**Background**
Guards on campuses, car parks and business estates walk the same rounds day and night. They want a wheeled security patrol robot that drives the round by itself, watches, and lets people call for help. We expect to build 60 a year.

**Goals**
- Patrol at 1.5 m/s for eight hours on one charge.
- See people by day and in full darkness, from an eye height of at least 1.45 m. The main view must turn all round without ever unwinding, and from 15 degrees below level to 75 above.
- Let a passer-by call the control room from either side and talk to it, and show messages.
- Stop on touch at front and rear, at a stop button on either side, and before a drop or a low obstacle ahead.
- Let one person change the battery or the drive electronics from the side, and push a dead robot away.

**Constraints**
- At most 1,450 mm long, 1,000 mm wide and 1,950 mm high, in every position of the camera.
- At most 270 kg. It carries nothing but its own equipment.
- Turn round on a road 5 m wide.
- Climb 6 degrees continuously and 10 degrees for short ramps. Cross lips of 30 mm. Ground clearance at rest is at least 100 mm.
- Work outdoors in rain and sun, in air of up to 35 °C, to IP44.
- Charge at the site's docks, which charge 48 V batteries with 10 A through two contacts 60 mm apart, 235 mm above the ground.

# The design

**What the ground asks of the wheels**

I size everything at the full 270 kg, which weighs 2,650 N. The 30 mm lip sets the wheel. To push an undriven wheel of radius r over a lip h, the force is its load times the tangent of the contact angle. With a 150 mm radius that tangent is 0.75, more than I trust a tyre to grip. With a 3.00-10 tyre, radius 205, it is 0.61. The front axle then needs 1,325 N x 0.61 = 808 N, or 166 Nm at the driven wheels.

Slopes ask less. At 6 degrees, with 2% rolling resistance, the drive needs (277 + 53) N x 0.205 m = 68 Nm for good. At 10 degrees it needs 105 Nm.

Skid steering would save the steering gear. But to turn on the spot, four tyres must slide sideways 330 mm from the middle: 0.8 x 2,650 N x 0.33 m = 700 Nm. Over a 700 track that is 1,000 N, or 205 Nm, on each side, and it grinds the tyres on every corner. So I steer the front wheels and drive the rear.

The wheelbase is 660. With 28 degrees on the inner wheel and 20 on the outer, the turning radius at the rear axle is about 1.5 m. The bumper's corner then sweeps a circle of 4.35 m.

**One motor, two axles**

Two wheel motors would do without a differential, but I would have two drives to switch off safely and two holding brakes to release. One 48 V, 800 W servo gearmotor gives 22 Nm at 333 rpm. A pinion of 18 teeth on a ring gear of 72 makes that 82 Nm rated at the wheels after losses, and 205 Nm peak. Running at 70 rpm gives 1.5 m/s.

A bevel differential halves the torque, so each half shaft sees 103 Nm at the peak. Its weakest section in torsion is the 17 mm hexagon: 103 Nm over 0.217 x 250 mm2 x 17 mm is 111 MPa. The wheel bearing, a 6204, carries about 2.3 kN in a 3 g bump, which also bends the shaft there with 1,990 N x 41 mm = 82 Nm, or 104 MPa. Together that is at most 220 MPa, easy for tempered 42CrMo4 with its yield of 650. The gear case is sand-cast A356 in two halves. Walls are about 6 mm with 2 degrees of draft, and only the seats, joint faces and holes are machined.

At the front, a rack moves 33 mm each way. Turning the tyres at a standstill takes about 22 Nm at the kingpins: 0.8 x 1,325 N x 21 mm, the mean radius of their contact with the ground. Over arms of 87 mm and a pinion radius of 13.5 that is 3.4 Nm, and about 5 at full lock, where the inner wheel's lever is shorter. The worm gearmotor gives 9 Nm. Without power its worm may hold the wheels at their last angle, so its shaft ends in an 8 mm hexagon. With a stop button pressed, a long crank turns it through a hole in the charge recess: eight turns from full lock to straight, at about 0.5 Nm.

Both axles are rigid, on links with coil-over dampers. The front links hang on a rocker on the middle line, so one front wheel can stand 68 mm above the other. Independent suspension would need many more joints for the same result at walking pace.

**Where the battery goes**

Patrol takes 340 W, so eight hours take 2.72 kWh. A 60 Ah lithium iron phosphate pack of sixteen cells holds 51.2 V x 60 Ah = 3.07 kWh. It is 620 long without its feet and weighs 26.5 kg.

Lengthways it doesn't fit: between gear case and steering housing I have 461 mm. So it lies across the middle, low down, and slides out through a side hatch. Screws from under the tray couldn't be reached from the side, so two M5 screws go down through a foot at each end, just inside the hatches. The drive electronics stand above it on a shelf that draws out the same way. Their leads are unplugged just behind the hatches.

The frame is mostly square steel tube, sawn and MIG-welded, which needs no tooling at 60 a year. The rails are 40 x 40 x 3. The bumpers take the drive's full push of 1,000 N. On a bumper's corner, leverage raises this to 1,840 N at the near horn. Over 318 mm that bends the end post with 586 Nm, at about 120 MPa, half its yield. The bumper's bar is worse off: at the hole for the edge's lead, 840 N x 270 mm loads it to 253 MPa, so it must be S355.

The ends of the base have flared arches that sheet can't be folded into. They are vacuum-formed ABS, both from one tool; only their openings differ. The middle panels and hatches are folded 5052, and the deck is a flat sheet of it.

The dock contacts sit in a recess in the front, at the height and spacing that the dock gives. A steel beam behind them takes its push.

**Eyes on a mast, rain on everything**

The upper body could be moulded, but at this volume I prefer a faceted shell of 2.5 mm aluminium, laser-cut, folded, welded and ground. It covers a rack of slotted profile. Four 40 x 40 posts of that rack run up through the roof and carry the main cameras, so the thin shell doesn't have to.

The main cameras, zoom and thermal, ride in a ball whose tilt axis is at 1,628 mm. A slip ring lets it pan for ever; it tilts from 20 down to 90 up. Two NEMA 17 steppers drive it through 5:1 and 4:1 gears, for 1.5 and 1.2 Nm. A 4 kg ball hung 10 mm off its axis would ask only 0.4 Nm of the tilt. The ball is cast aluminium, since its wall must shed 12 W. I estimate that it reaches 53 °C in sun and still air of 35 °C, still to be tested.

In the body, fans draw air through the floor and blow it out of a louvred grille. At 12 L/s, 150 W warm it by about 10 K.

Foam seals are mostly squeezed by about a third, with metal stops that set the gap. The battery bay has bulkheads towards the wheels, and 19 cables pass them in split glands. Slack loops lead to both axles, and clips hold the front brake hoses under the battery tray and the front beam.

For drops ahead, a depth camera in the nose looks 25 to 85 degrees below level from about 540 mm up. It sees the ground to 1.1 m ahead of the bumper. Stopping from 1.5 m/s at 2 m/s2, with 0.2 s to react, takes 0.86 m.

**Building and opening it**

The frame is welded and coated, then takes the bay's electrics and battery. Each axle is built on the bench and hung from below. Panels, fairings and wheels follow. The upper body is built complete on its floor: rack, wiring, shell, mast, camera head. Four rubber mounts are screwed under it, and it is set down with them on the frame.

**Check against the brief**

The model that follows doesn't yet have six things that are called for below: a clear view to the rear, a safety scanner, a second depth camera, a grip for the brake, a battery trolley and a filter mat in the air outlet. All of them hold up its release.

- Size: met. It is 1,296 long and about 903 wide, or 914 on full lock, when a front tyre stands out of its arch. It is 1,719 high with the camera level, and about 1,783 with the ball tilted up by 63 degrees, because the wiper's spring lever then stands on top.
- Mass: met, but not as I planned. My budget was 215 kg; the pieces add up to about 240.
- Speed: met, 1.5 m/s. Turning: met, 4.35 m.
- Slopes: met, 68 Nm of 82 at 6 degrees and 105 of 205 at 10.
- Lips of 30 mm: met for torque, 166 of 205 Nm. Grip on wet ground is to be tested: the rear tyres need 0.61, also when they climb the lip themselves. If they slip, tyres with more grip must replace them.
- Clearance: met, 112 mm at rest, under the gear case. In a full dive the front bumper comes down to about 74.
- Eight hours: not shown yet. On paper 11% is in hand, but the safety scanner and the second depth camera called for below, about 12 W together, leave 8%; to be tested in the cold and with an aged pack. At 80% of its capacity that holds 2.46 kWh of the 2.82 needed, so a larger pack or an earlier change must be worked out.
- Dock: met, with contacts 60 mm apart and 235 mm above the ground. At 10 A a full charge takes six hours or more.
- View: met for height, pan and tilt, but not met to the rear: when the camera looks down there, the antennas stand in part of its picture. A taller riser must lift the head, and shorter arms must lower the satellite antennas. If the widest picture is 35 degrees high, these stand about 180 mm too high for it at 15 degrees down, and only 167 mm of height is still free. How riser and arms share this is still to be worked out, with the camera's true angle, longer bolts for the head and the antennas' view of the sky. Thermal imaging covers darkness.
- Calling and messages: met by a call button on each side and an 18.5 inch screen. Talking: not shown yet. There are speakers, but the only microphone is at the front, so how well it hears someone beside the robot is to be tested. If too faintly, each side needs its own.
- Stop buttons: met, one on each side. Touch: not met, since with the safety edges at both ends the robot still runs on for 0.86 m from 1.5 m/s. The edges give 12 mm at most, which with the same braking and reaction is enough from only 0.05 m/s: 10 mm + 0.6 mm = 11 mm. So the motor controller must be set to reverse no faster than that, which the model doesn't show yet, and a safety scanner ahead must stop it short of people. The scanner's place is still to be worked out, and so are its inputs to the safety relay, whose ten sockets are taken. Stopping before drops and low obstacles: to be tested.
- Service from the side: met for the electronics, which draw out on their shelf. Not met yet for the battery: its four screws stand just inside the hatches, but the trolley that must take its 26.5 kg is still to be designed. Pushing by hand: not met yet. The crank straightens the front wheels, and the holding brake has a release lever. But on 10 degrees the robot would run off with about 400 N, so the brake must open only while a grip at pushing height is held. Where the grip sits, and how its cable reaches the lever on the swinging axle, is still to be worked out.
- IP44: not met yet, since the outlet's louvres let in its 1 mm wire until a filter mat lies behind them. Rain and 35 °C: to be tested. The two seals round the body's skirt are squeezed by only 22%; if they leak, thicker ones must replace them.

Some weak spots remain. The front sonars lie flush in the slope and look 30 degrees up, so low things are left to the depth camera. Nothing watches the ground behind. That can't stay: a second depth camera must look there before the robot may reverse. Its mount, the way of its lead and a socket at the computer, whose ten are taken, are still to be worked out. The bumpers bear the drive's push, not a crash at full speed, so the missing safety scanner must slow the robot first.

design.py (build123d, millimetres) builds the pieces and their assembly, and ends with product, the parts list, where each made piece names the folder of its shop programs. Its other words: bodies: what moves as one, the first standing still; joins: how the copies of a body hold; joints: a tree, each at 0 in the pose drawn; stops: copies that meet at the end of a range; loops: pins that close a linkage; couples: gears, screws, belts and cables; rolls: how it runs on the floor; springs: their two ends; cables: drawn only; order: each copy with the way it comes from, and how far; show: about six seconds of the product at work; along: threaded on before the wire is fixed; bends: pressed aside as the other moves; yearly: how many are made in a year; spec: the ratings, loads, sizes and flows of such a product; drives: what moves each axis; tools: tool points with their payload; unit: two parts of one bought reducer or screw. Part 1 of 7:

FILE: design.py
"""Outdoor security patrol robot: Ackermann base, pyramid body, sensor wing and pan-tilt ball camera.

x forward, y left, z up; the origin lies on the floor midway between the axles.
"""
from functools import cache
from math import acos, asin, atan2, cos, degrees, hypot, pi, radians, sin, tan

from build123d import *


# ---------------------------------------------------------------- wheels
AXLE_X, AXLE_Z = 330, 205                    # half the wheelbase; the tyre's radius
WHEEL_Y = 356                                # the face that a wheel is bolted to
RIM_R, BEAD_R, RIM_OUT, RIM_IN = 136, 127, 32, -44
PILOT_D, STUD_PCD, WHEEL_BOSS = 58, 100, 14
REAR_CLOCK, FRONT_CLOCK = 6, 48
TREAD_R, TREAD_DEPTH, TYRE_WALL, TREAD_BLOCKS, TREAD_CLOCK = 46, 4, 8, 22, 7
TREAD_GROOVE = [(161, 2), (163, -2.5), (170, -7), (204, -27), (205, -19), (170, -0.5)]      # seen from the side: along a radius, and across it
SIPE, SIPE_R, SIPE_ANGLE, CROWN_GROOVE = (20, 4), 177, 6, (9, 14)

# ---------------------------------------------------------------- fairing and hatches
FAIRING_T, DECK_Z, DECK_Y = 3, 491, 331
SIDE_Y, SHOULDER_Z, END_X, END_KINK_Z, FAIRING_LOW = 374, 455, 603, 366, 150
SEAM_X, SEAM_KINK_Z, SEAM_FOOT = 220, 451, (101, 352)
FLARE_OUT, ARCH_R, ARCH_Z, ARCH_FOOT = 33, 208, 215, 162
HEM = [(304, 144), (424, 204)]               # the slanting foot of each corner
FLARE_FACE = [(110, 100), (111, 318), (235, 438), (422, 437), (539, 326), (570, 100)]
FLARE_ROOT = [(105, 100), (106, 323), (232, 449), (428, 448), (544, 332), (574, 100)]
FLARE_COVE, FLARE_BROW = 4, 6
PANEL_T = 2
HATCH_W, HATCH_LOW, HATCH_TOP, HATCH_Y, HATCH_T = 170, 145, 441, 385, 3
HATCH_PIVOT_Y, HATCH_PIVOT_Z, HATCH_OPEN = 353, 157, 116      # open, it lies on the ground, below the battery's way
HATCH_LOCK_X, HATCH_LOCK_Z = 54, 387
HATCH_WINDOW, HATCH_WINDOW_Z = (68, 30), 412  # in the left hatch only
STOP_AT = (129, 426)
PANEL_SCREW_X, PANEL_SCREW_Y, PANEL_SCREW_Z = 182, 303, 440
FOOT_X, FOOT_Y, FOOT_W = 108, 354, 14        # the tabs that hold the panels' legs
LEG_X, LEG_Z = (109, 121), (ARCH_FOOT, 188)  # the blocks that tie the fairings' legs to the panels
HEADLAMP_Y, HEADLAMP_Z, HEADLAMP_STUDS = 200, 240, 84
RECESS_Z, RECESS = 265, (110, 120)
PLATE_SCREWS = [(y, up) for y in (-108, 108) for up in (14, 110)]      # for a number plate, up the front fairing's slope
TAIL_Z, TAIL_STUDS = 443, 320
BUMPER_X, BUMPER_Z, BUMPER_T, BUMPER_RUN, BUMPER_BEND, BUMPER_R, BUMPER_TAIL = 609, 130, 16, 315, 32, 100, 70
EDGE_LEAD_Y, EDGE_SLEEVE, EDGE_LEAD_HOLE = 110, (8, 20), 9      # the safety edge's lead leaves its back in a sleeve, through the carrier

# ---------------------------------------------------------------- pyramid
SKIN_T, BODY_Z, BODY_Y, BEVEL = 2.5, 530, 324, 70
REAR_KINK, REAR_TOP, FRONT_TOP, FRONT_KINK = (-575, 599), (-168, 1256), (223, 1190), (567, 600)
FLANK_PANEL = [(-256, 653), (256, 653), (194, 1006), (-194, 1006)]
FLANK_PANEL_R, COVER_T, GAP = 65, SKIN_T, 0.8
FLANK_SCREWS = [(s * x, z) for x, z in ((118, 989), (206, 831), (156, 672)) for s in (-1, 1)]
CALL_AT, SONARS_AT, MARKER_AT = (0, 1051), [(-308, 650), (279, 650)], (352, 623)
OUTLET_AT, OUTLET, OUTLET_HOLE, LOUVRES = (0, 833), 109, 92, 9        # in the left flank's panel only
STROBES_AT, LAMP_STUDS = [(-53, 603), (40, 603)], 50
DOOR, DOOR_UP, DOOR_R = (350, 458), 379, 20  # up the rear slope from its kink
DOOR_FITTINGS, DOOR_LOCK_Y, DOOR_PULL_Y = 112, 122, 110
REAR_SONARS_Z, BOSS_HOLE = (1169, 645), 32
SCREEN, SCREEN_UP = (284, 470), 331          # up the front slope from its kink
FRONT_SONARS_AT = [(-192, 133), (192, 133)]
SONAR_HOLE, NOSE_X, NOSE_Z, LIDAR_X = 23, 624, (534, 590), 595
NOSE_ROOM, NOSE_GLAND_Y = 42, 27             # half the width of the nose's hollow; the pitch of the glands and the microphone in it
GROUND_CAMERA, GROUND_CAMERA_AT, GROUND_DIP = (44, 20, 16), (28, 19), 55      # wide, high and deep; its back, out and up in the nose; below the level
GROUND_SCREW_Y, GROUND_LEAD_Y, GROUND_EARS = 32, -18, (73, 9, 2)              # its ears: over both, wide and thick
GROUND_LUG, GROUND_PLAY = (28, 14, 14), 0.5                                   # the ears lie in recesses of two lugs

# ---------------------------------------------------------------- mast
PLINTH_X, PLINTH_Y, PLINTH_Z, PLINTH_CORNER, PLINTH_T = (-122, 194), 197, 1346, 50, 3
ARM_TUBE, ARM_Y, ARM_X, ARM_Z, ARM_KNEE = (45, 30, 2), 180, -156, 1319, 30
POD_X, POD_Y, POD_R, WING_Z, WING_SWEEP, WING_R = -212, 349, 87, (1427, 1505), 63, 120
POD_CASE, POD_BROW, POD_BEVEL, POD_LENS_D, POD_CAP, POD_VENT_Y = (76, 84, 57), 27, 10, 21, (25, -25), -16      # the camera: long, wide and high; its cap: across, and its height
POD_SPIGOT, POD_THREAD = 40, 8
ANTENNAS_AT, ANTENNA_BLOCK_T = [(-56, 168), (-84, 124)], 20
VENT_Z, VENT_RINGS, VENT_PITCH, VENT_HOLE = 1280, 4, 10, 3
WING_PLUG_D = 36                             # over each arm, to draw the cables through
PAN_X, RISER_AF, RISER_Z, PEDESTAL_Z = 34, 264, 1411, (1428, 1490)
TILT_Z, BALL_R, BALL_Y, BALL_SPLIT, YOKE_R, YOKE_Y = 1628, 91, 80, 50, 95, 88
COVER_HALF, COVER_EDGE, COVER_EYE, COVER_LOW, COVER_SCREW_X = 41, 6, 35, -113, 24
BANDS_Z, BAND_H, BAND_FLAT = (-30, -65, -100), 11, 30      # below the tilt axis; half the width of their flat faces

# ---------------------------------------------------------------- seals
WIDE_SEAL, NARROW_SEAL, FOAM_FREE = 4, 2, 1.5                        # the gaps that foam closes; it is drawn free, half as thick again
DOOR_GAP, DOOR_SEAL, DOOR_GUTTER, DOOR_FRAME_T = 8, 11.5, 25, 3      # the gutter lies outside the seal, and takes in the hinges' studs
DOOR_RIB, DOOR_RIB_X = (15, 2, 370), 80                              # leg, wall and length
DOOR_RAMP = (14, 4.5)                                                # of the cams: half wide, and deeper than the seal's squeeze
SKIRT_SEAL, SKIRT_SQUEEZE = (12, 6), 1
UPSTAND_H, TIE_UP, MAST_SHIM = 40, 24, 3                             # round the roof's window; the shims are picked, 0 to 6, to give the plinth its gap

# ---------------------------------------------------------------- chassis frame
RAIL, RAIL_WALL, RAIL_Y, RAIL_X, POST, POST_WALL = 40, 3, 262, 530, 30, 2
FRAME_TOP = DECK_Z - FAIRING_T
FRAME_UNDER = FRAME_TOP - RAIL
BAY_X, END_POST_X, POST_Y, POST_LOW = 81, 510, 160, BUMPER_Z + POST / 2
CROSS_LENGTH, POST_LENGTH, HORN_LENGTH = 2 * RAIL_Y - RAIL, FRAME_UNDER - POST_LOW, BUMPER_X - END_POST_X + (RAIL - BUMPER_T) / 2
MOUNT_X, MOUNT_D = 495, 50                   # the rubber mounts under the pyramid
FAIRING_SCREWS_X, DECK_SCREWS_X, BUMPER_SCREWS_Y = (250, 420), 150, (-260, 0, 260)
TRAY_Z, TRAY_Y, TRAY_T, TRAY_H, BULKHEAD_T, BULKHEAD_Y = 137, 368, 3, 50, 1.5, 361
SHELF_X, SHELF_Y, SHELF_Z, SHELF_T, BEARER_Y, BEARER_T = 76, (-310, 350), 346, 2, (-296, 338), 6
JAMB_Z, JAMB_SEAL, JAMB_SEAL_X, CAM_ROOM = (181, 450), (9, 14), (88, 98), 25      # the seal: wide and thick; its edge, and that round the cam
DECK_SEAL, DECK_SLIT = (7, 10), 2
DOCK_BEAM, DOCK_BEAM_Z, DOCK_SCREW_Y = 20, 256, 47
BEARER_W, RUNNER_W = 28, 16
# cable: rear (-1) or front (1) bulkhead, y
GLANDS = {"motor brake": (-1, 108), "phase U": (-1, -56), "phase V": (-1, -32), "phase W": (-1, -8), "encoder": (-1, 16), "tail lamp": (-1, 40), "rear edge": (-1, 84), "brake actuator": (-1, 132),
          "pilot": (1, -134), "charger": (1, -110), "dock plus": (1, -80), "dock minus": (1, -56), "right headlamp": (1, -20), "left headlamp": (1, 4), "right stop": (1, 30), "front edge": (1, 58), "left stop": (1, 84),
          "steering": (1, 109), "angle sensor": (1, 133)}
GLAND_D, GLAND_Z, CLIP_REACH = 16, 430, 16
CLIPPED = ("tail lamp", "rear edge", "charger", "dock plus", "dock minus", "right headlamp", "left headlamp", "front edge")
BATTERY, BATTERY_FOOT, BATTERY_SCREWS = (146, 620, 196), (44, 4), [(x, y) for x in (-59, 59) for y in (-345, 345)]      # the foot at each end: long and thick
LOOM_X, LOOM_D = 42, 60                      # where the cables rise from the base into the pyramid

# ---------------------------------------------------------------- suspension
AXLE_TUBE, AXLE_WALL, CLEVIS_GAP, CLEVIS_T, CLEVIS_REACH = 40, 4, 24.5, 3, 24
PIVOT_X, DAMPER_Y, LINK_T, LINK_H, LINK_EYE = BAY_X + POST + CLEVIS_REACH, 203, 12, 38, 24
LINK_LENGTH, DAMPER_LOW, DAMPER_TOP = AXLE_X - PIVOT_X, AXLE_Z + AXLE_TUBE / 2 + CLEVIS_REACH, FRAME_UNDER - CLEVIS_REACH
DAMPER_LENGTH, DAMPER_STROKE, EYE_WIDTH = DAMPER_TOP - DAMPER_LOW, 20, 24
SPRING_SEATS, BUMP_RUBBER = (29, DAMPER_LENGTH - 25), 36
ROCKER_BAR, ROCKER_H, SLIDE_PAD = (20, 40), (64, 40), (28, 5.8, 8)      # thick and high; at its middle and its ends; across, thick and stem
ROCKER_X = BAY_X + POST + EYE_WIDTH / 2
FRONT_PIVOT_X = ROCKER_X + LINK_T / 2 + CLEVIS_REACH
FRONT_LINK_LENGTH = AXLE_X - FRONT_PIVOT_X

# ---------------------------------------------------------------- rear axle
DRIVE_MODULE, PINION_TEETH, RING_TEETH = 2, 18, 72
MOTOR_X, RING_FACE, PINION_FACE = -DRIVE_MODULE * (PINION_TEETH + RING_TEETH) / 2, (16, 32), (11, 32.5)
CASE_R, CASE_SQUARE, CASE_Y, CASE_SPLIT, CASE_LIP, CASE_FLANGE, CASE_WALL, CASE_HUB, CASE_LUG, GASKET_T = 93, 116, 65, 10, 15, 7, 6, 76, 13, 0.5
GEAR_ROOM, CUP_ROOM, PINION_ROOM, CARRIER_BEARING_Y, SEAL = 158, 108, 96, 40, (25, 40, 7)
CARRIER_FLOAT, FLANGE_PILOT = 0.5, 3                                  # room behind the right carrier bearing; the depth of the axle tubes' pilots
MOTOR_Y, MOTOR_SQUARE, MOTOR_PILOT, MOTOR_LENGTH, PINION_PIN_Y, PINION_PIN, PINION_HUB = 72, 110, 95, 212, 60, 6, 32
CASE_PCD, DOWEL_ANGLE = 170, 120
CASE_SCREWS = [(CASE_PCD / 2 * cos(radians(a)), CASE_PCD / 2 * sin(radians(a))) for a in (30, 95, -95, -30)] + [(MOTOR_X - 45, y) for y in (-45, 45)]
CASE_DOWELS = [(CASE_PCD / 2 * cos(radians(a)), CASE_PCD / 2 * sin(radians(a))) for a in (DOWEL_ANGLE, DOWEL_ANGLE + 180)]
FLANGE_BOLTS = [(x, y) for x in (-14, 14) for y in (-42, 42)]
MOTOR_BOLTS = [(MOTOR_X + x, y) for x in (-46, 46) for y in (-46, 46)]
SIDE_GEAR_Y, CUP_D, CARRIER_PCD, FLANGE_T, TUBE_END, BEARING_Y = 21, 86, 73, 10, 286, 302
BEVEL_MODULE, SIDE_TEETH, SPIDER_TEETH, BEVEL_FACE, BEVEL_PRESSURE = 3, 16, 10, 9, 25
CUP_BORE, SPIDER_SEAT_R, SPIDER_PIN, SIDE_HUB, THRUST_T = 56, 30, 12, 30, 1      # the spiders' seat is a zone of a sphere
GREASE_PORT, GREASE_PORT_ANGLES = 10, (60, 120)                       # in the cup's wall, each way from the spider pin and between the ring gear's bolts
HEX_DRIVE, HEX_SEATS = 17, [(8, 36.5), (324, 344)]                    # across flats; where the side gear and the hub sit on a half shaft
DISC_Y, DISC_D, DISC_T, DISC_PCD, CALIPER_BOLTS, BRACKET_Y, BRACKET_T = 328, 180, 4, 71, [(-22, 70), (22, 70)], 272, 8
HUB_FLANGE_T, DISC_BORE, DISC_BOSS, AXLE_END = 10, 58, 82, 26

# ---------------------------------------------------------------- front axle
KINGPIN_Y, BEAM_Y, KNUCKLE, KNUCKLE_H, YOKE_T, YOKE_GAP = 283, 245, 36, 75, 8, 80
FRONT_BEARINGS_Y, ARM_T = (310, 336), 8
RACK_X, RACK_Z, RACK_D, RACK_TRAVEL, RACK_EYE_Y, RACK_FLAT, RACK_GAPS = 243, 236, 20, 33, 136, 7, 19
STEER_MODULE, STEER_TEETH = 1.5, 18
STEER_PINION_X = RACK_X + RACK_D / 2 - STEER_MODULE + STEER_MODULE * STEER_TEETH / 2
STEER_ARM = AXLE_X - RACK_X
STEER_EYE_Y = KINGPIN_Y - round(STEER_ARM * KINGPIN_Y / (2 * AXLE_X))     # Ackermann: in line with the rear axle's middle
HOUSING_X, HOUSING_Y, HOUSING_Z, RACK_BUSH = 224, 50, (194, 266), (24, 20)
RACK_GUIDE_D, RACK_GUIDE_Y, RACK_WIPER = 36, 84, (28, 5)             # the housing's two necks keep the teeth inside at full lock; the wiper seal: across and wide
RACK_SLOT, STOP_SCREW, STOP_DOG = (7.2, 3.5), (10, 35), (7, 5)       # wide and deep; DIN 561 M10 x 35, and its dog point
PINION_NEEDLES, STEERING_NEEDLES = (15, 21, 12), (10, 14, 10)        # HK1512 and HK1010
KINGPIN_D, KINGPIN_SHANK, KINGPIN_FLATS, STUB_SPIGOT = 20, 13, (17, 8), 4
KINGPIN_BUSH, KINGPIN_WASHER = (24, 28), (13, 30, 6)                  # seat and flange; DIN 7349
HOUSING_BOLTS_Y, GEARBOX_BOLTS = 35, [(x, y) for x in (-29, 29) for y in (-42, 42)]
BALL_WIDTH, STEER_PIN_Z = 14, 20
EYE_Z = RACK_Z + RACK_FLAT + BALL_WIDTH / 2

# ---------------------------------------------------------------- upper frame
FLOOR_T, PROFILE, MAST_X, MAST_Y, SHELVES_Z, RACK_SHELF_X = 2, 40, (-20, 120), 150, (770, 980), (-235, 190)
FLOOR_Z, PAYLOAD_RAIL_X, MAST_LENGTH = BODY_Z - FLOOR_T, MOUNT_X + PROFILE / 2, PLINTH_Z - PLINTH_T - MAST_SHIM - BODY_Z - PROFILE
SHELL_SCREWS = [(x, y) for x in (-170, 170) for y in (-303, 303)]
FOOT_FLANGE_X, RAIL_SCREWS_X = 200, (-170, 60, 170)
SPEAKERS_AT, FANS_AT, SPEAKER_PCD, FAN_HOLES = [(420, -130), (420, 130)], [(-420, -130), (-420, 130)], 140, 105
BACKING_T, BOARD, BOARD_AT, BOARD_HOLES = 4, (110, 140, 1.6), (-175, 50), [(x, y) for x in (-50, 50) for y in (-65, 65)]
BOARD_PLUGS = {"supply": [(-36, -32)], "computer": [(-12, -32)], "call": [(16, -32), (34, -32)], "sonars": [(x, y) for y in (-46, -58) for x in (-32, -14, 4, 22)],
               **{name: [(18 * k - 36, 32 + 8 * n) for n in range(count)] for k, (name, count) in enumerate({"head": 2, "tail": 1, "red": 2, "blue": 2, "markers": 4}.items())}}

# ---------------------------------------------------------------- electric units
# name: level, x, y; length, width, height; cooling ribs; sockets in a row, rows
UNITS = {"Fuse box": ("bay", 0, -203, 116, 80, 34, 0, 3, 2), "Contactor": ("bay", 0, -130, 116, 58, 38, 0, 2, 3), "Precharge module": ("bay", 0, -82, 116, 30, 26, 0, 1, 4),
         "Motor controller": ("bay", 0, 13, 116, 152, 36, 9, 8, 1), "Safety relay": ("bay", 0, 114, 116, 42, 36, 0, 2, 5), "Chassis controller": ("bay", 0, 187, 116, 96, 32, 0, 4, 2),
         "Plug box": ("bay", 0, 296, 116, 62, 30, 0, 3, 5), "Brake actuator": ("bulkhead", 0, 0, 116, 50, 40, 0, 2, 3),
         "Converter 24 V": ("floor", -190, -120, 160, 100, 45, 7, 3, 1), "Converter 12 V": ("floor", -190, 120, 160, 100, 45, 7, 3, 1), "Fuse block": ("floor", -190, 0, 120, 120, 36, 0, 5, 3),
         "Amplifier": ("floor", 260, 0, 110, 120, 40, 6, 5, 1), "Computer": ("lower", 70, 0, 200, 230, 78, 15, 10, 1), "Video recorder": ("lower", -135, 0, 130, 200, 46, 0, 2, 1),
         "Network switch": ("upper", 95, 0, 100, 200, 36, 0, 9, 1), "Router": ("upper", -60, -65, 76, 116, 30, 0, 6, 1), "Satellite receiver": ("upper", -60, 65, 76, 100, 32, 0, 4, 1),
         "Inertial unit": ("upper", -175, -65, 50, 50, 24, 0, 1, 1), "Lidar interface": ("floor", 420, 0, 60, 64, 28, 0, 3, 1)}
ACTUATOR_Z = 300                             # outside the rear bulkhead, so that no brake fluid enters the bay
EAR, SOCKET_PITCH, ROW_PITCH, SOCKET_H = 6.5, 19, 24, 10

# ---------------------------------------------------------------- brake hoses
HOSE_D, HOSE_CLIP, HOSE_REACH, HOSE_DROP = 5, (9, 1), 11, 4        # the clip's foot: wide and thick; the hose lies so far beside its screw, and so far off its seat
TRAY_CLIP_X, TRAY_HOSE_Y, BEAM_HOSE_Y = 60, ROW_PITCH, 110         # the front hoses are clipped under the battery tray and under the axle beam

# ---------------------------------------------------------------- inside the camera head
PAN_TEETH, TILT_TEETH, STEPPER_TEETH, HEAD_MODULE = 90, 72, 18, 1
PAN_OFFSET, TILT_OFFSET = (HEAD_MODULE * (z + STEPPER_TEETH) / 2 for z in (PAN_TEETH, TILT_TEETH))
PEDESTAL_PCD, PAN_PLATE_Z, PAN_PLATE_PCD, SPINDLE_PCD, PAN_HUB_PCD, STEPPER_HOLES = 184, PEDESTAL_Z[1] - 38, 132, 58, 31, 31
COVER_SCREWS = [(x, z) for z in BANDS_Z for x in (-COVER_SCREW_X, COVER_SCREW_X)]
TRUNNION_PCD, WINDOW_Y, WINDOW_X, CARRIER_Z, CARRIER_Y, HEAD_SHEET = 25, 27, 72, -24, 38, 2
FACE_SCREWS = [(y, z) for y in (-40, 40) for z in (-51, 51)]
BALL_WALL, BALL_WEB, CARRIER_T, CARRIER_BACK, CARRIER_FOOT, MOTOR_PLATE_T = 4, (30, 38), 10, -66, (8, 28, 22), 4      # the foot: thick, half wide, and down from the floor
TILT_SEAL = (18, 24, 3)                      # outside each tilt bearing: shaft, seat and width
TILT_RANGE, TILT_STOP_R, FACE_X, WIPER_Z, WIPER_SWEEP = (-20, 90), 24, WINDOW_X + 3, 52, 60
PAN_PILOT, INDEX_AT, INDEX_GAP, INDEX_LENGTH, MAGNET, MAGNET_HOLE = 2.5, (17, 30), 1.5, 22, (5, 3), 4.9
PAN_HUB_D, PAN_FLANGE_D, PAN_FLANGE, PAN_RIM_PCD = 43, 60, (-6, -1), 52

CAST_WALL, CAST_DRAFT, CAST_FILLET = 5, 2, 3
TIGHT, PRESSED, FREE = 0.005, 0.025, 0.02    # on a radius: at a bearing, at a bush or knurl, and in a slip fit
PITCH = {2.5: 0.45, 3: 0.5, 4: 0.7, 5: 0.8, 6: 1, 8: 1.25, 10: 1.5, 12: 1.75, 16: 1.5}
X, Y, Z = Vector(1, 0, 0), Vector(0, 1, 0), Vector(0, 0, 1)
UP, DOWN = (Align.CENTER, Align.CENTER, Align.MIN), (Align.CENTER, Align.CENTER, Align.MAX)


# ================================================================ features that many pieces use
def at(point, z_dir=Z, x_dir=None):
    """A place whose z axis points along z_dir."""
    return Plane(point, x_dir=x_dir or (Y if abs(Vector(z_dir).normalized().X) > 0.9 else X - Vector(z_dir).normalized() * Vector(z_dir).normalized().X), z_dir=z_dir).location


def circle_of(count, pcd, start=0):
    return [(pcd / 2 * cos(radians(start + 360 * k / count)), pcd / 2 * sin(radians(start + 360 * k / count))) for k in range(count)]


def on_plane(place, points, height=0):
    return [place * Pos(x, y, height) for x, y in points]


def level(z):
    return Pos(0, 0, z)


def outline(points, radius=0, plane=Plane.XY):
    """A closed polygon as a sketch, with round corners if a radius is given."""
    with BuildSketch(plane) as sketch:
        Polygon(*(points if sum(a[0] * b[1] - a[1] * b[0] for a, b in zip(points, [*points[1:], points[0]])) > 0 else points[::-1]), align=None)
        if radius:
            fillet(sketch.vertices(), radius)
    return sketch.sketch


def eased(profile, edge=0.5, beyond=0):
    """A turned profile (r, z), anticlockwise, with a lead-in chamfer on each square outside corner beyond a radius."""
    out = []
    for before, (r, z), after in zip([profile[-1], *profile], profile, [*profile[1:], profile[0]]):
        a, b = Vector(before[0] - r, before[1] - z), Vector(after[0] - r, after[1] - z)
        if edge and r > beyond and b.cross(a).Z > 0.95 * a.length * b.length and min(a.length, b.length) > 2.2 * edge:
            out += [(round(r + v.X * edge, 3), round(z + v.Y * edge, 3)) for v in (a.normalized(), b.normalized())]
        else:
            out.append((r, z))
    return out


def spin(profile, mode=Mode.ADD):
    """Revolves a profile (r, z) about z."""
    revolve(outline(profile, plane=Plane.XZ), Axis.Z, mode=mode)


def rod(places, d, length, mode=Mode.ADD):
    with Locations(*places):
        Cylinder(d / 2, length, align=UP, mode=mode)


def bore(places, d, depth):
    """A flat-bottomed hole that goes down from each place."""
    with Locations(*places):
        Cylinder(d / 2, depth, align=DOWN, mode=Mode.SUBTRACT)


def tapped(places, size, depth):
    """A blind tapped hole: the thread, and the core hole three pitches deeper."""
    bore(places, size, depth)
    bore(places, size - PITCH[size], depth + 3 * PITCH[size])


def block(xs, ys, zs, radius=0, mode=Mode.ADD):
    """A box between limits, its upright edges rounded by radius."""
    extrude(outline([(xs[0], ys[0]), (xs[1], ys[0]), (xs[1], ys[1]), (xs[0], ys[1])], radius, Plane.XY.offset(zs[0])), zs[1] - zs[0], dir=Z, mode=mode)


def window(place, width, height, radius, depth=6):
    """A rounded opening through a wall."""
    extrude(outline([(-width / 2, -height / 2), (width / 2, -height / 2), (width / 2, height / 2), (-width / 2, height / 2)], radius, Plane(place)), depth, both=True, mode=Mode.SUBTRACT)


def hexagon(across, zs, mode=Mode.ADD):
    with BuildSketch(Plane.XY.offset(zs[0])) as sketch:
        RegularPolygon(across / 2, 6, major_radius=False)
    extrude(sketch.sketch, zs[1] - zs[0], dir=Z, mode=mode)


def slot(place, length, width, depth, mode=Mode.SUBTRACT):
    """A round-ended slot along the place's x that goes down from it."""
    with BuildSketch(Plane(place)) as sketch:
        SlotOverall(length, width)
    extrude(sketch.sketch, -depth, mode=mode)


def cast_bosses(places, d, height, mode=Mode.ADD):
    """Bosses of a casting: d across at each place, and widening by the draft as they go down from it."""
    with Locations(*places):
        Cone(d / 2 + height * tan(radians(CAST_DRAFT)), d / 2, height, align=DOWN, mode=mode)


def cast_lugs(plane, spots, d, reach, height, mode=Mode.ADD):
    """The same, each with a web that reaches away from the plane's origin (toward it, if negative) to a wall."""
    with BuildSketch(plane) as sketch:
        with Locations(*(Pos(x, y) * Rot(0, 0, degrees(atan2(y, x))) * Pos(reach / 2, 0) for x, y in spots)):
            SlotCenterToCenter(abs(reach), d)
    extrude(sketch.sketch, -height, taper=-CAST_DRAFT, mode=mode)


def ring(inside, outside, zs):
    """The profile of a plain ring."""
    return [(inside / 2, zs[0]), (outside / 2, zs[0]), (outside / 2, zs[1]), (inside / 2, zs[1])]


def cut_teeth(module, teeth, zs, shift=0):
    """Cuts the gaps of a spur gear out of its blank."""
    extrude(Plane.XY.offset(zs[0]) * (Face(Wire.make_circle(module * (teeth / 2 + 3))) - gear(module, teeth, shift)), zs[1] - zs[0], dir=Z, mode=Mode.SUBTRACT)


def tip_radius(module, teeth, shift=0):
    return module * (teeth / 2 + 1 + shift)


def both(half):
    return -half, half


def bent(points, thickness, radius, plane):
    """The section of a bent sheet: points run along one face, and the metal lies to their left."""
    steps = [(Vector(*b) - Vector(*a)).normalized() for a, b in zip(points, points[1:])]
    lefts = [Vector(-s.Y, s.X) for s in steps]
    mitres = [lefts[0], *((a + b) / (1 + a.dot(b)) for a, b in zip(lefts, lefts[1:])), lefts[-1]]
    near, far = [Vector(*p) for p in points], [Vector(*p) + m * thickness for p, m in zip(points, mitres)]
    with BuildSketch(plane) as sketch:
        Polygon(*near, *far[::-1], align=None)
        for k, (a, b) in enumerate(zip(steps, steps[1:]), 1):
            inner, outer = (far, near) if a.cross(b).Z > 0 else (near, far)
            fillet(sketch.vertices().sort_by_distance(inner[k])[0], radius)
            fillet(sketch.vertices().sort_by_distance(outer[k])[0], radius + thickness)
    return sketch.sketch


def clipped(corners, origin, normal):
    """What lies behind a plane of a convex polygon."""
    out = []
    for a, b in zip(corners, [*corners[1:], corners[0]]):
        u, v = (a - origin).dot(normal), (b - origin).dot(normal)
        out += [a] * (u <= 1e-6) + ([a + (b - a) * (u / (u - v))] if u * v < -1e-9 else [])
    return out


def to_sheet(body, facets, thickness, open_side, limits=None):
    """Converts facets of a convex body to sheet metal. facets: (normal, index of the facet it is bent from).
    Other edges are ripped for a corner weld, but those along open_side; limits: planes that cut a facet short."""
    faces = [max(body.faces(), key=lambda f: f.normal_at().dot(Vector(n).normalized())) for n, _ in facets]
    folds = [(faces[k], faces[parent]) for k, (_, parent) in enumerate(facets) if parent is not None]
    plates = []
    for k, face in enumerate(faces):
        normal, middle = face.normal_at(), face.center()
        flat = Plane(middle, z_dir=normal)
        corners = sorted((Vector(v) for v in face.vertices()), key=lambda p: atan2((p - middle).dot(flat.y_dir), (p - middle).dot(flat.x_dir)))
        for edge in face.edges():
            other = next(f for f in body.faces() if not f.is_same(face) and any(edge.is_same(e) for e in f.edges()))
            half = tan(radians(normal.get_angle(other.normal_at())) / 2)
            folded = any({face, other} == set(pair) for pair in folds)
            back = 2 * thickness * half if folded else 0 if other.normal_at().dot(open_side) > 0.9 else thickness * half + 0.01
            outward = (other.normal_at() - normal * normal.dot(other.normal_at())).normalized()
            corners = clipped(corners, edge.center() - outward * back, outward)
        for origin, way in (limits or {}).get(k, []):
            corners = clipped(corners, Vector(origin), Vector(way))
        plates.append(corners)
    solids = [Solid.extrude(Face(Wire.make_polygon(c)), f.normal_at() * -thickness) for c, f in zip(plates, faces)]
    for k, (_, parent) in enumerate(facets):
        if parent is not None:
            a, b = faces[parent].normal_at(), faces[k].normal_at()
            along = a.cross(b).normalized()
            ends = []
            for corners, way in ((plates[parent], along.cross(a)), (plates[k], b.cross(along))):
                reach = max(p.dot(way) for p in corners)
                ends.append(sorted((p for p in corners if p.dot(way) > reach - 1e-4), key=along.dot))
            low, high = max(e[0].dot(along) for e in ends) + 1, min(e[-1].dot(along) for e in ends) - 1
            p, q = (ends[0][0] + along * (s - ends[0][0].dot(along)) for s in (low, high))
            solids.append(Solid.revolve(Face(Wire.make_polygon([p, q, q - a * thickness, p - a * thickness])), a.get_angle(b), Axis(p - a * 2 * thickness, along)))
    return solids


def gear(module, teeth, shift=0, backlash=0.1):
    """An involute spur gear's outline, a tooth on +x."""
    pitch, pressure = module * teeth / 2, radians(20)
    base, tip, root = pitch * cos(pressure), pitch + module * (1.02 + shift), pitch - module * (1.25 - shift)

    def half(r):
        roll = acos(min(base / r, 1))
        return (module * (radians(90) + 2 * shift * tan(pressure)) - backlash) / (2 * pitch) + tan(pressure) - pressure - tan(roll) + roll

    def spot(r, angle):
        return Vector(r * cos(angle), r * sin(angle))

    step, foot, edges = radians(360 / teeth), max(base, root), []
    flank = (foot, 0.55 * foot + 0.45 * tip, tip)
    for k in range(teeth):
        rise, fall = ([spot(r, k * step + side * half(r)) for r in flank] for side in (-1, 1))
        land = [fall[0], spot(root, k * step + half(foot)), spot(root, (k + 1) * step - half(foot)), spot(foot, (k + 1) * step - half(foot))]
        edges += [Edge.make_three_point_arc(*rise), Edge.make_line(rise[2], fall[2]), Edge.make_three_point_arc(*fall[::-1])]
        edges += [Edge.make_line(a, b) for a, b in zip(land, land[1:]) if (a - b).length > 1e-6]
    return Face(Wire(edges))


def tube_section(width, height, wall, plane=Plane.XY):
    with BuildSketch(plane) as sketch:
        RectangleRounded(width, height, wall + 1)
        RectangleRounded(width - 2 * wall, height - 2 * wall, 1, mode=Mode.SUBTRACT)
    return sketch.sketch


# ================================================================ the base's skin
DRAFT = tan(radians(1))                      # of the fairing's upright walls
CORNER_TOP, CORNER_BROW = Vector(514, DECK_Y, DECK_Z), Vector(566, 278, DECK_Z)
CORNER_END, CORNER_SIDE, CORNER_FOOT = Vector(END_X, 270, END_KINK_Z), Vector(545, SIDE_Y + 2, END_KINK_Z), Vector(568, SIDE_Y + 5, 185)
END_FACE = at((END_X, 0, END_KINK_Z), (1, 0, DRAFT), Y)
END_SLOPE = at((END_X, 0, END_KINK_Z), (DECK_Z - END_KINK_Z, 0, END_X - CORNER_BROW.X), Y)
HEADLAMPS = on_plane(END_FACE, [(y, HEADLAMP_Z - END_KINK_Z) for y in both(HEADLAMP_Y)])
RECESS_AT = END_FACE * Pos(0, RECESS_Z - END_KINK_Z)
RECESS_SCREWS = [(x, y) for x in both(RECESS[0] / 2 + 10) for y in both(30)]
TAIL_AT = END_SLOPE * Pos(0, (TAIL_Z - END_KINK_Z) / END_SLOPE.y_axis.direction.Z)
FAIRING_SCREWS = [(x, y) for x in FAIRING_SCREWS_X for y in both(RAIL_Y)]
TRIM_R = 6                                   # inside corners left by the router


def facet(a, b, c):
    """The plane through three corners, facing out."""
    normal = (b - a).cross(c - a)
    return Plane(a, z_dir=normal if normal.X > 0 else -normal)


def inset(points, by):
    """A convex polygon, given clockwise, with its sides moved in."""
    rights = [Vector(b[1] - a[1], a[0] - b[0]).normalized() for a, b in zip(points, [*points[1:], points[0]])]
    return [tuple(Vector(*p) + (a + b) * (by / (1 + a.dot(b))))[:2] for p, a, b in zip(points, [rights[-1], *rights], rights)]


@cache
def fairing_form(wall=0):
    """One end of the base as a solid; with a wall, the room inside it."""
    side = Plane((0, SIDE_Y + SHOULDER_Z * DRAFT, 0), x_dir=X, z_dir=(0, -1, -DRAFT))
    with BuildPart() as flare:
        for run in (-4 - wall, FLARE_OUT - wall):
            share = run / FLARE_OUT
            with BuildSketch(side.offset(-run)):
                add(outline(inset([(r[0] + (f[0] - r[0]) * share, r[1] + (f[1] - r[1]) * share) for r, f in zip(FLARE_ROOT, FLARE_FACE)], wall * 1.03)))
        loft(ruled=True)
    with BuildPart() as notch:
        block((400, 700), (200, 500), (300, 600))
        split(bisect_by=facet(CORNER_TOP, CORNER_BROW, CORNER_END).offset(-wall))
        split(bisect_by=facet(CORNER_TOP, CORNER_SIDE, CORNER_END).offset(-wall))
    with BuildPart() as form:
        block((0, 700), (0, 450), (100, DECK_Z - wall))
        shoulder = Plane(CORNER_TOP, z_dir=(0, DECK_Z - SHOULDER_Z, SIDE_Y - DECK_Y))
        for plane in (shoulder, Plane((0, SIDE_Y, SHOULDER_Z), z_dir=(0, 1, DRAFT)), Plane(END_FACE), Plane(END_SLOPE), facet(CORNER_END, CORNER_SIDE, CORNER_FOOT)):
            split(bisect_by=plane.offset(-wall), keep=Keep.BOTTOM)
        add(notch.part, mode=Mode.SUBTRACT)
        add(flare.part)
        split(bisect_by=Plane.XY.offset(FAIRING_LOW - 20))
        for run, radius in ((0, FLARE_COVE + wall), (FLARE_OUT, FLARE_BROW - wall)):
            level_with = [e for e in edges() if all(abs(side.to_local_coords(Vector(v)).Z + run - wall) < 0.01 for v in e.vertices())]
            fillet([e for e in level_with if e.center().Z > FAIRING_LOW and flare.part.distance_to(e.center()) < 0.01], radius)
        mirror(about=Plane.XZ)
    return form.part


def arch_cut():
    """The wheel arch and the foot of its inner leg, seen from the side."""
    with BuildSketch() as sketch:
        with BuildLine():
            Polyline((AXLE_X - ARCH_R, ARCH_Z), (AXLE_X - ARCH_R, ARCH_FOOT), (80, ARCH_FOOT), (80, 120), (AXLE_X + ARCH_R, 120), (AXLE_X + ARCH_R, ARCH_Z))
            ThreePointArc((AXLE_X + ARCH_R, ARCH_Z), (AXLE_X, ARCH_Z + ARCH_R), (AXLE_X - ARCH_R, ARCH_Z))
        make_face()
    return sketch.sketch


def seam_cut(gap=0):
    """What the middle panel covers of the side, seen from the side."""
    with BuildSketch() as sketch:
        add(outline([(SEAM_X - gap, DECK_Z + 30), (SEAM_X - gap, SEAM_KINK_Z + gap / 2), (SEAM_FOOT[0] - gap, SEAM_FOOT[1] + gap / 2), (SEAM_FOOT[0] - gap, 100), (0, 100), (0, DECK_Z + 30)]))
        fillet(sketch.vertices().sort_by_distance((SEAM_X, SEAM_KINK_Z))[0], 4.5)
        mirror(about=Plane.YZ)
    return sketch.sketch


@cache
def fairing_blank():
    """Both fairings come off one hollow tool, and are trimmed alike."""
    with BuildPart() as p:
        add(fairing_form())
        add(fairing_form(FAIRING_T), mode=Mode.SUBTRACT)
        split(bisect_by=Plane.XY.offset(FAIRING_LOW))
        for cut in (seam_cut(), arch_cut()):
            extrude(Plane.XZ * cut, 500, both=True, mode=Mode.SUBTRACT)
        for side in (-1, 1):
            extrude(outline([(side * y, z) for y, z in (*HEM, (HEM[1][0], 120), (HEM[0][0], 120))], plane=Plane.YZ.offset(AXLE_X)), 400, dir=X, mode=Mode.SUBTRACT)
        bore(on_plane(level(DECK_Z + 1), [(MOUNT_X, y) for y in both(RAIL_Y)]), MOUNT_D + 6, 8)
        bore(on_plane(level(DECK_Z + 1), FAIRING_SCREWS), 6, 8)
    return p.part


@cache
def make_front_fairing():
    with BuildPart() as p:
        add(fairing_blank())
        for lamp in HEADLAMPS:
            bore([at(lamp.position + X * 2, X)], 60, 8)
            bore(on_plane(lamp, [(x, 0) for x in both(HEADLAMP_STUDS / 2)], 2), 5.5, 8)
        window(at(RECESS_AT.position, X), *RECESS, TRIM_R)
        bore(on_plane(RECESS_AT, RECESS_SCREWS, 2) + on_plane(END_SLOPE, PLATE_SCREWS, 2), 4.5, 8)
    return p.part


@cache
def make_rear_fairing():
    with BuildPart() as p:
        add(fairing_blank())
        bore(on_plane(TAIL_AT, [(x, 0) for x in both(TAIL_STUDS / 2)], 2), 5.5, 8)
        bore([TAIL_AT * level(2)], 10, 8)
    return p.part


LEG_SCREW = (sum(LEG_X) / 2, sum(LEG_Z) / 2)


def leg_block(side):
    """Bonded into the foot of a fairing's inner leg, and screwed from behind the panel"""
    with BuildPart() as p:
        block(LEG_X, sorted((side * SIDE_Y, side * (SIDE_Y + 50))), LEG_Z)
        add(fairing_form(FAIRING_T), mode=Mode.INTERSECT)
        bore([at((LEG_SCREW[0], side * SIDE_Y, LEG_SCREW[1]), Y * -side)], 2.4, 12)
    return p.part


@cache
def make_left_leg_block():
    return leg_block(1)


@cache
def make_right_leg_block():
    return leg_block(-1)


STOP_SCREWS = circle_of(3, 60, -90)


def hatch_outline(grow, plane, low=HATCH_LOW - 20):
    with BuildSketch(plane) as sketch:
        with Locations((0, low)):
            Rectangle(HATCH_W + 2 * grow, HATCH_TOP + grow - low, align=(Align.CENTER, Align.MIN))
        fillet(sketch.vertices().group_by(Axis.Y)[-1], 16 + grow)
    return sketch.sketch


def middle_panel(side):
    """The folded panel between the fairings, for the left (1) or right (-1) side; built as it stands on the left."""
    with BuildPart() as p:
        lip = RAIL_Y + RAIL / 2 + 4
        extrude(bent([(FOOT_Y - 8, TRAY_Z), (SIDE_Y, TRAY_Z), (SIDE_Y, SHOULDER_Z), (DECK_Y, DECK_Z), (lip, DECK_Z), (lip, DECK_Z + 20)], PANEL_T, PANEL_T, Plane.YZ), SEAM_X, both=True)
        with BuildSketch(Plane.XZ) as side_view:
            add(seam_cut(GAP))
            with Locations((0, LEG_Z[1])):
                Rectangle(2 * LEG_X[1], LEG_Z[1] - LEG_Z[0], align=(Align.CENTER, Align.MAX))
                Rectangle(2 * FOOT_X + FOOT_W, 60, align=(Align.CENTER, Align.MAX))
        extrude(side_view.sketch, 500, both=True, mode=Mode.INTERSECT)
        block(both(FOOT_X - FOOT_W / 2), (0, 400), (0, HATCH_LOW + 2), mode=Mode.SUBTRACT)
        bore([Pos(x, FOOT_Y, TRAY_Z + PANEL_T) for x in both(FOOT_X)], CLINCH_NUT[4][0], PANEL_T)
        extrude(hatch_outline(7, Plane.XZ.offset(-SIDE_Y)), 5, both=True, mode=Mode.SUBTRACT)
        face = at((0, SIDE_Y, 0), Y, -X)
        stop = face * Pos(-side * STOP_AT[0], STOP_AT[1])
        bore([stop], 42, PANEL_T)
        bore(on_plane(stop, STOP_SCREWS), 3.4, PANEL_T)
        bore(on_plane(face, [(x, LEG_SCREW[1]) for x in both(LEG_SCREW[0])]), 3.4, PANEL_T)
        bore(on_plane(face, [(x, PANEL_SCREW_Z) for x in both(PANEL_SCREW_X)]), 5.5, PANEL_T)
        bore(on_plane(level(DECK_Z), [(x, PANEL_SCREW_Y) for x in both(PANEL_SCREW_X)]), 5.5, PANEL_T)
    return p.part


@cache
def make_left_panel():
    return middle_panel(1)


@cache
def make_right_panel():
    return middle_panel(-1)


# ================================================================ the pyramid
def slope(low, high, across):
    """A place on a face of the pyramid: x across it, y up it, z out of it."""
    up = Vector(high[0] - low[0], 0, high[1] - low[1]).normalized()
    return at((low[0], 0, low[1]), across.cross(up), across)


REAR_SLOPE, FRONT_SLOPE, ROOF = slope(REAR_KINK, REAR_TOP, -Y), slope(FRONT_KINK, FRONT_TOP, Y), slope(FRONT_TOP, REAR_TOP, Y)
REAR_N, FRONT_N, ROOF_N = (place.z_axis.direction for place in (REAR_SLOPE, FRONT_SLOPE, ROOF))
DOOR_AT, SCREEN_AT = REAR_SLOPE * Pos(0, DOOR_UP), FRONT_SLOPE * Pos(0, SCREEN_UP)
HINGE_X = -DOOR[0] / 2 - GAP / 2             # the door hangs on its left edge
HINGE_STUDS = [(18, -14), (18, 14)]
NOSE_SCREWS = [(y, NOSE_Z[0] + 26) for y in both(62)]
GROUND_GLAND, LIDAR_GLAND, MICROPHONE_AT = (at((FRONT_KINK[0], y, NOSE_Z[0] + 28), X, Z) for y in (-NOSE_GLAND_Y, 0, NOSE_GLAND_Y))      # under the nose
TIE_WASHER, TIE_PLANE = 1.6, ROOF * level(TIE_UP)
UPSTAND_HALF = (MAST_Y + PROFILE / 2 + TIE_WASHER, (MAST_X[1] - MAST_X[0] + PROFILE) / 2 + 10)      # inside: round the mast's posts and cables


def tie_point(x, y):
    """Where the upstand is screwed to a post."""
    return Vector(x, y, TIE_PLANE.position.Z + (TIE_PLANE.position.X - x) * ROOF_N.X / ROOF_N.Z)


ROOF_WINDOW = at(tie_point(sum(MAST_X) / 2, 0), ROOF_N, Y) * level(-TIE_UP)
MAST_TIES = [at(tie_point(x, side * (MAST_Y + PROFILE / 2)), Y * side, Z) for side in (-1, 1) for x in MAST_X]


def flank_place(side, x, z):
    return at((x, side * BODY_Y, z), Y * side, X * -side)


def rear_marker(side):
    normal = (REAR_N + Y * side).normalized()
    return at((REAR_SLOPE * Pos(-side * (BODY_Y - BEVEL / 2), 52, -BEVEL / 2)).position, normal, Z.cross(normal))


REAR_SONARS = [REAR_SLOPE * Pos(0, (z - REAR_KINK[1]) / REAR_SLOPE.y_axis.direction.Z) for z in REAR_SONARS_Z]

@cache
def pyramid():
    with BuildPart() as p:
        extrude(outline([(REAR_KINK[0], BODY_Z), (FRONT_KINK[0], BODY_Z), FRONT_KINK, FRONT_TOP, REAR_TOP, REAR_KINK], plane=Plane.XZ), BODY_Y, both=True)
        for place in (REAR_SLOPE, ROOF, FRONT_SLOPE):
            for side in (-1, 1):
                split(bisect_by=Plane(place.position + Y * side * (BODY_Y - BEVEL), z_dir=place.z_axis.direction + Y * side), keep=Keep.BOTTOM)
    return p.part


def lamp_holes(place):
    bore(on_plane(place, [(x, 0) for x in both(LAMP_STUDS / 2)]), 4.5, SKIN_T)
    bore([place], 8, SKIN_T)


def panel_outline(grow, plane):
    with BuildSketch(plane) as sketch:
        add(outline(FLANK_PANEL, FLANK_PANEL_R))
        if grow:
            offset(amount=grow)
    return sketch.sketch


def flank(side):
    """A flank with its three bevels and its foot flange; the seams between the bevels are welded shut and ground"""
    out = Y * side
    foot = {4: [((0, side * (BODY_Y - 34), 0), -out), ((FOOT_FLANGE_X, 0, 0), X), ((-FOOT_FLANGE_X, 0, 0), -X)]}
    with BuildPart() as p:
        add(to_sheet(pyramid(), [(out, None), (REAR_N + out, 0), (ROOF_N + out, 0), (FRONT_N + out, 0), (-Z, 0)], SKIN_T, -Z, foot))
        extrude(panel_outline(GAP, Plane(flank_place(side, 0, 0))), 4, both=True, mode=Mode.SUBTRACT)
        bore([flank_place(side, *CALL_AT)], 22.2, SKIN_T)
        bore([flank_place(side, *spot) for spot in SONARS_AT], SONAR_HOLE, SKIN_T)
        for place in [rear_marker(side), *(flank_place(side, *spot) for spot in (MARKER_AT, *STROBES_AT))]:
            lamp_holes(place)
        bore([Pos(x, y, BODY_Z + SKIN_T) for x, y in SHELL_SCREWS if y * side > 0], CLINCH_NUT[5][0], SKIN_T)
    return p.part


@cache
def make_left_flank():
    return flank(1)


@cache
def make_right_flank():
    return flank(-1)


@cache
def make_spine():
    """Rear skirt, rear slope, roof, front slope and front skirt from one strip."""
    with BuildPart() as p:
        add(to_sheet(pyramid(), [(ROOF_N, None), (REAR_N, 0), (-X, 1), (FRONT_N, 0), (X, 3)], SKIN_T, -Z))
        window(DOOR_AT, DOOR[0] + 2 * GAP, DOOR[1] + 2 * GAP, DOOR_R + GAP)
        for up in both(DOOR_FITTINGS):
            bore(on_plane(DOOR_AT * Pos(HINGE_X, up), [(-x, y) for x, y in HINGE_STUDS]), 4.5, SKIN_T)
        bore(REAR_SONARS, BOSS_HOLE, SKIN_T)
        window(SCREEN_AT, SCREEN[0] - 22, SCREEN[1] - 22, 4)
        bore(on_plane(FRONT_SLOPE, FRONT_SONARS_AT), SONAR_HOLE, SKIN_T)
        window(ROOF_WINDOW, *(2 * half for half in UPSTAND_HALF), SKIN_T)
        skirt = at((FRONT_KINK[0], 0, 0), X, Y)
        bore([GROUND_GLAND, LIDAR_GLAND, MICROPHONE_AT], 12.3, SKIN_T)
        bore(on_plane(skirt, NOSE_SCREWS), 4.5, SKIN_T)
    return p.part


@cache
def make_upstand():
    """Half of the collar that is welded round the roof's window. It keeps out what passes the plinth's gasket, and through its slots the shell braces the mast"""
    across, along = (half + SKIN_T for half in UPSTAND_HALF)
    with BuildPart() as p:
        extrude(bent([(SKIN_T - across, -along), (across, -along), (across, along)], SKIN_T, SKIN_T, Plane.XY), UPSTAND_H, dir=Z)
        for tie in MAST_TIES[2:]:
            slot(at((across, (ROOF_WINDOW.inverse() * tie).position.Y, TIE_UP), X, Y), 13, 6.6, SKIN_T)
    return p.part


@cache
def make_flank_panel():
    with BuildPart() as p:
        extrude(panel_outline(0, Plane.XY), -COVER_T)
        bore(on_plane(level(0), FLANK_SCREWS), 5.5, COVER_T)
    return p.part


@cache
def make_vented_panel():
    with BuildPart() as p:
        add(make_flank_panel())
        window(Pos(*OUTLET_AT), OUTLET_HOLE, OUTLET_HOLE, 2)
    return p.part


@cache
def make_outlet_grille():
    """The floor's fans blow up the rear slope, and the air leaves here, beside the computer: 12 L/s at about 35 Pa. The louvres hood it against rain; the mat behind them is left out"""
    half, pitch = OUTLET_HOLE / 2 - 2, (OUTLET_HOLE - 4) / LOUVRES
    with BuildPart() as p:
        block(both(OUTLET / 2), both(OUTLET / 2), (0, 4), 4)
        chamfer(p.edges().group_by(Axis.Z)[-1], 1.5)
        block(both(half + 1.8), both(half + 1.8), (-18, 0), 2)
        block(both(half), both(half), (-18, 4), mode=Mode.SUBTRACT)
        for k in range(LOUVRES):
            low = k * pitch - half - 0.5
            extrude(outline([(low, 3.5), (low + 1.4, 3.5), (low + pitch + 1.4, -8), (low + pitch, -8)], plane=Plane.YZ), half + 0.5, both=True)
    return p.part


@cache
def make_door():
    with BuildPart() as p:
        block(both(DOOR[0] / 2), both(DOOR[1] / 2), (-COVER_T, 0), DOOR_R)
        for up in both(DOOR_FITTINGS):
            lock_hole(Pos(DOOR_LOCK_Y, up), COVER_T)
            bore(on_plane(Pos(HINGE_X, up), HINGE_STUDS), 4.5, COVER_T)
        window(Pos(DOOR_PULL_Y, 0), 16, 80, 7.5)
    return p.part


# ================================================================ the mast
PLINTH_PLAN = [(x + dx * a, s * (PLINTH_Y - b)) for x, dx, s, pairs in ((PLINTH_X[1], -1, -1, (0, 1)), (PLINTH_X[1], -1, 1, (1, 0)), (PLINTH_X[0], 1, 1, (0, 1)), (PLINTH_X[0], 1, -1, (1, 0)))
               for a, b in ((PLINTH_CORNER * (1 - k), PLINTH_CORNER * k) for k in pairs)]
MAST_POSTS = [(x, y) for x in MAST_X for y in both(MAST_Y)]
HEAD_BOLTS, HEAD_LOOM_D = circle_of(4, PEDESTAL_PCD, 45), 44
ANTENNAS = [(x, s * y) for s in (-1, 1) for x, y in ANTENNAS_AT]
ARM_ROOT_X = PLINTH_X[0] + PLINTH_CORNER - (PLINTH_Y - ARM_Y)
VENT_AT, VENT_HOLES = at((PLINTH_X[1], 0, VENT_Z), X), [(0, 0)] + [spot for k in range(1, VENT_RINGS + 1) for spot in circle_of(6 * k, 2 * VENT_PITCH * k)]


@cache
def make_plinth():
    """A lid with eight flanges, cut to the slope of the roof; their corners are welded shut and ground"""
    with BuildPart() as body:
        extrude(outline(PLINTH_PLAN, plane=Plane.XY.offset(PLINTH_Z)), 200, dir=-Z)
        split(bisect_by=Plane(ROOF).offset(WIDE_SEAL + 0.4))
    with BuildPart() as p:
        add(to_sheet(body.part, [(Z, None), *(((x, y, 0), 0) for x, y in circle_of(8, 2))], PLINTH_T, -ROOF_N))
        lid = level(PLINTH_Z)
        bore(on_plane(lid, MAST_POSTS), 9, PLINTH_T)
        bore(on_plane(lid * Pos(PAN_X, 0), HEAD_BOLTS), 6.6, PLINTH_T)
        bore([lid * Pos(PAN_X, 0)], HEAD_LOOM_D, PLINTH_T)
        bore(on_plane(VENT_AT, VENT_HOLES), VENT_HOLE, PLINTH_T)
        bore(on_plane(lid, ANTENNAS), 16, PLINTH_T)
        bore([lid * Pos(BLOCK_SCREW[0], y) for y in both(BLOCK_SCREW[1])], 6.6, PLINTH_T)
        bore([at((ARM_ROOT_X, s * ARM_Y, ARM_Z), (-1, s, 0), Z) for s in (-1, 1)], 22, PLINTH_T + 1)
    return p.part


ARM_PATH = [Vector(ARM_ROOT_X, 0, ARM_Z), Vector(ARM_X + ARM_KNEE, 0, ARM_Z), Vector(ARM_X, 0, ARM_Z + ARM_KNEE), Vector(ARM_X, 0, WING_Z[0])]
ARM_LENGTHS = [(b - a).length for a, b in zip(ARM_PATH, ARM_PATH[1:])]
ARM_MITRE = 22.5


def arm_tube(length, start, end, bevel=0):
    """A mitred length of the arm's tube along z; x is the inside of the crank."""
    with BuildPart() as p:
        extrude(tube_section(*ARM_TUBE, Plane.XY.offset(-30)), length + 60)
        split(bisect_by=Plane((0, 0, 0), z_dir=(-tan(radians(start)), -tan(radians(bevel)), 1)))
        split(bisect_by=Plane((0, 0, length), z_dir=(-tan(radians(end)), 0, 1)), keep=Keep.BOTTOM)
    return p.part


@cache
def make_left_arm_root():
    return arm_tube(ARM_LENGTHS[0], 0, -ARM_MITRE, -45)


@cache
def make_right_arm_root():
    return arm_tube(ARM_LENGTHS[0], 0, -ARM_MITRE, 45)


@cache
def make_arm_knee():
    return arm_tube(ARM_LENGTHS[1], ARM_MITRE, -ARM_MITRE)


@cache
def make_arm_post():
    return arm_tube(ARM_LENGTHS[2], ARM_MITRE, 0)


def wing_edge(inward):
    """Half the wing's outline, from the middle of its front round the pod to the middle of its back."""
    with BuildLine() as line:
        front = Line((POD_X + POD_R - inward, 0), (POD_X + POD_R - inward, POD_Y))
        pod = JernArc(front @ 1, front % 1, POD_R - inward, 180 + WING_SWEEP)
        flat = Line(pod @ 1, pod @ 1 + (pod % 1) * 6)
        sweep_back = JernArc(flat @ 1, flat % 1, WING_R + inward, -WING_SWEEP)
        Line(sweep_back @ 1, ((sweep_back @ 1).X, 0))
    return [front, pod, flat, sweep_back, *line.edges().sort_by_distance(((sweep_back @ 1).X, 0))[:1]]


def wing_half(inward):
    with BuildSketch() as sketch:
        with BuildLine():
            edges = wing_edge(inward)
            add(edges)
            Line(edges[-1] @ 1, edges[0] @ 0)
        make_face()
    return sketch.sketch


@cache
def make_wing_wall():
    with BuildPart() as p:
        extrude(wing_half(0), (WING_Z[1] - WING_Z[0]) / 2, both=True)
        extrude(wing_half(PANEL_T), 50, both=True, mode=Mode.SUBTRACT)
    return p.part


POD_SCREWS, POD_DRIVER_HOLE, ANTENNA_BUSH = circle_of(3, 60, -90), 22, 20      # the cameras are screwed on from inside, through holes under the antennas


def pod_place(side, z):
    return at((POD_X, side * POD_Y, z), Z, X * side)


def wing_plate():
    extrude(wing_half(PANEL_T), PANEL_T, dir=Z)
    mirror(about=Plane.XZ)


@cache
def make_wing_floor():
    with BuildPart() as p:
        wing_plate()
        for side in (-1, 1):
            bore([pod_place(side, PANEL_T)], POD_SPIGOT + 0.4, PANEL_T)
            bore(on_plane(pod_place(side, PANEL_T), POD_SCREWS), 4.8, PANEL_T)
            bore([Pos(ARM_X, side * ARM_Y, PANEL_T)], 22, PANEL_T)
    return p.part


@cache
def make_wing_lid():
    with BuildPart() as p:
        wing_plate()
        for side in (-1, 1):
            bore([pod_place(side, PANEL_T)], ANTENNA_BUSH, PANEL_T)
            bore(on_plane(pod_place(side, PANEL_T), POD_SCREWS), POD_DRIVER_HOLE, PANEL_T)
            bore([Pos(ARM_X, side * ARM_Y, PANEL_T)], WING_PLUG_D, PANEL_T)
    return p.part


def octagon(across, z=0):
    with BuildSketch(Plane.XY.offset(z)) as sketch:
        RegularPolygon(across / 2, 8, major_radius=False, rotation=22.5)
    return sketch.sketch


HEAD_SLEEVE_LENGTH, RISER_GROOVE = PEDESTAL_Z[0] - PLINTH_Z, (199, 207, 2.3)      # for an O-ring 200 x 3


@cache
def make_riser():
    """The octagonal stand under the camera head; it houses the fixed front camera. It stands on its four columns, and its wall on foam."""
    high, top = RISER_Z - PLINTH_Z, HEAD_SLEEVE_LENGTH
    with BuildPart() as p:
        extrude(octagon(RISER_AF, NARROW_SEAL), high - NARROW_SEAL)
        extrude(octagon(RISER_AF - 8), high - 4, mode=Mode.SUBTRACT)
        spin([(0, high), (122, high), (111, high + 7), (106, top), (0, top)])
        spin([(0, high - 4), (114, high - 4), (101, top - 5), (82, top - 5), (82, top), (0, top)], Mode.SUBTRACT)
        rod(on_plane(level(0), HEAD_BOLTS), 17, top - 1)
        bore(on_plane(level(top), HEAD_BOLTS), 10.3, top)
        spin(ring(*RISER_GROOVE[:2], (top - RISER_GROOVE[2], top)), Mode.SUBTRACT)
        for y, d in RISER_LENSES:
            bore([at((RISER_AF / 2, y, high / 2), X)], d + 0.4, 5)
        rod([place * level(-11) for place in FRONT_CAMERA_SCREWS], 8, 11)
        bore(FRONT_CAMERA_SCREWS, 2.4, 10)
    return p.part


RISER_LENSES = [(-5, 20), (28, 27)]
PEDESTAL_H, PEDESTAL_BORE, PAN_SEAT = PEDESTAL_Z[1] - PEDESTAL_Z[0], 80, 26 - TIGHT      # for two 6808 bearings
PEDESTAL_R, PEDESTAL_FOOT, PAN_BOSS, PAN_SHOULDER = (105, 87), 8, (62, 18), 48
PEDESTAL_UNDER, PAN_BOSS_FACE = (at((0, 0, z), -Z, X) for z in (0, PEDESTAL_H - PAN_BOSS[1]))
PAN_SPACERS = circle_of(3, PAN_PLATE_PCD)


def pedestal_skin(stock=0):
    """Stock lies on what is machined."""
    foot, top = PEDESTAL_R
    with BuildPart() as p:
        spin([(0, -stock), (foot, -stock), (foot - 0.3, PEDESTAL_FOOT), (top - stock / 3, PEDESTAL_H + stock), (0, PEDESTAL_H + stock)])
    return p.part
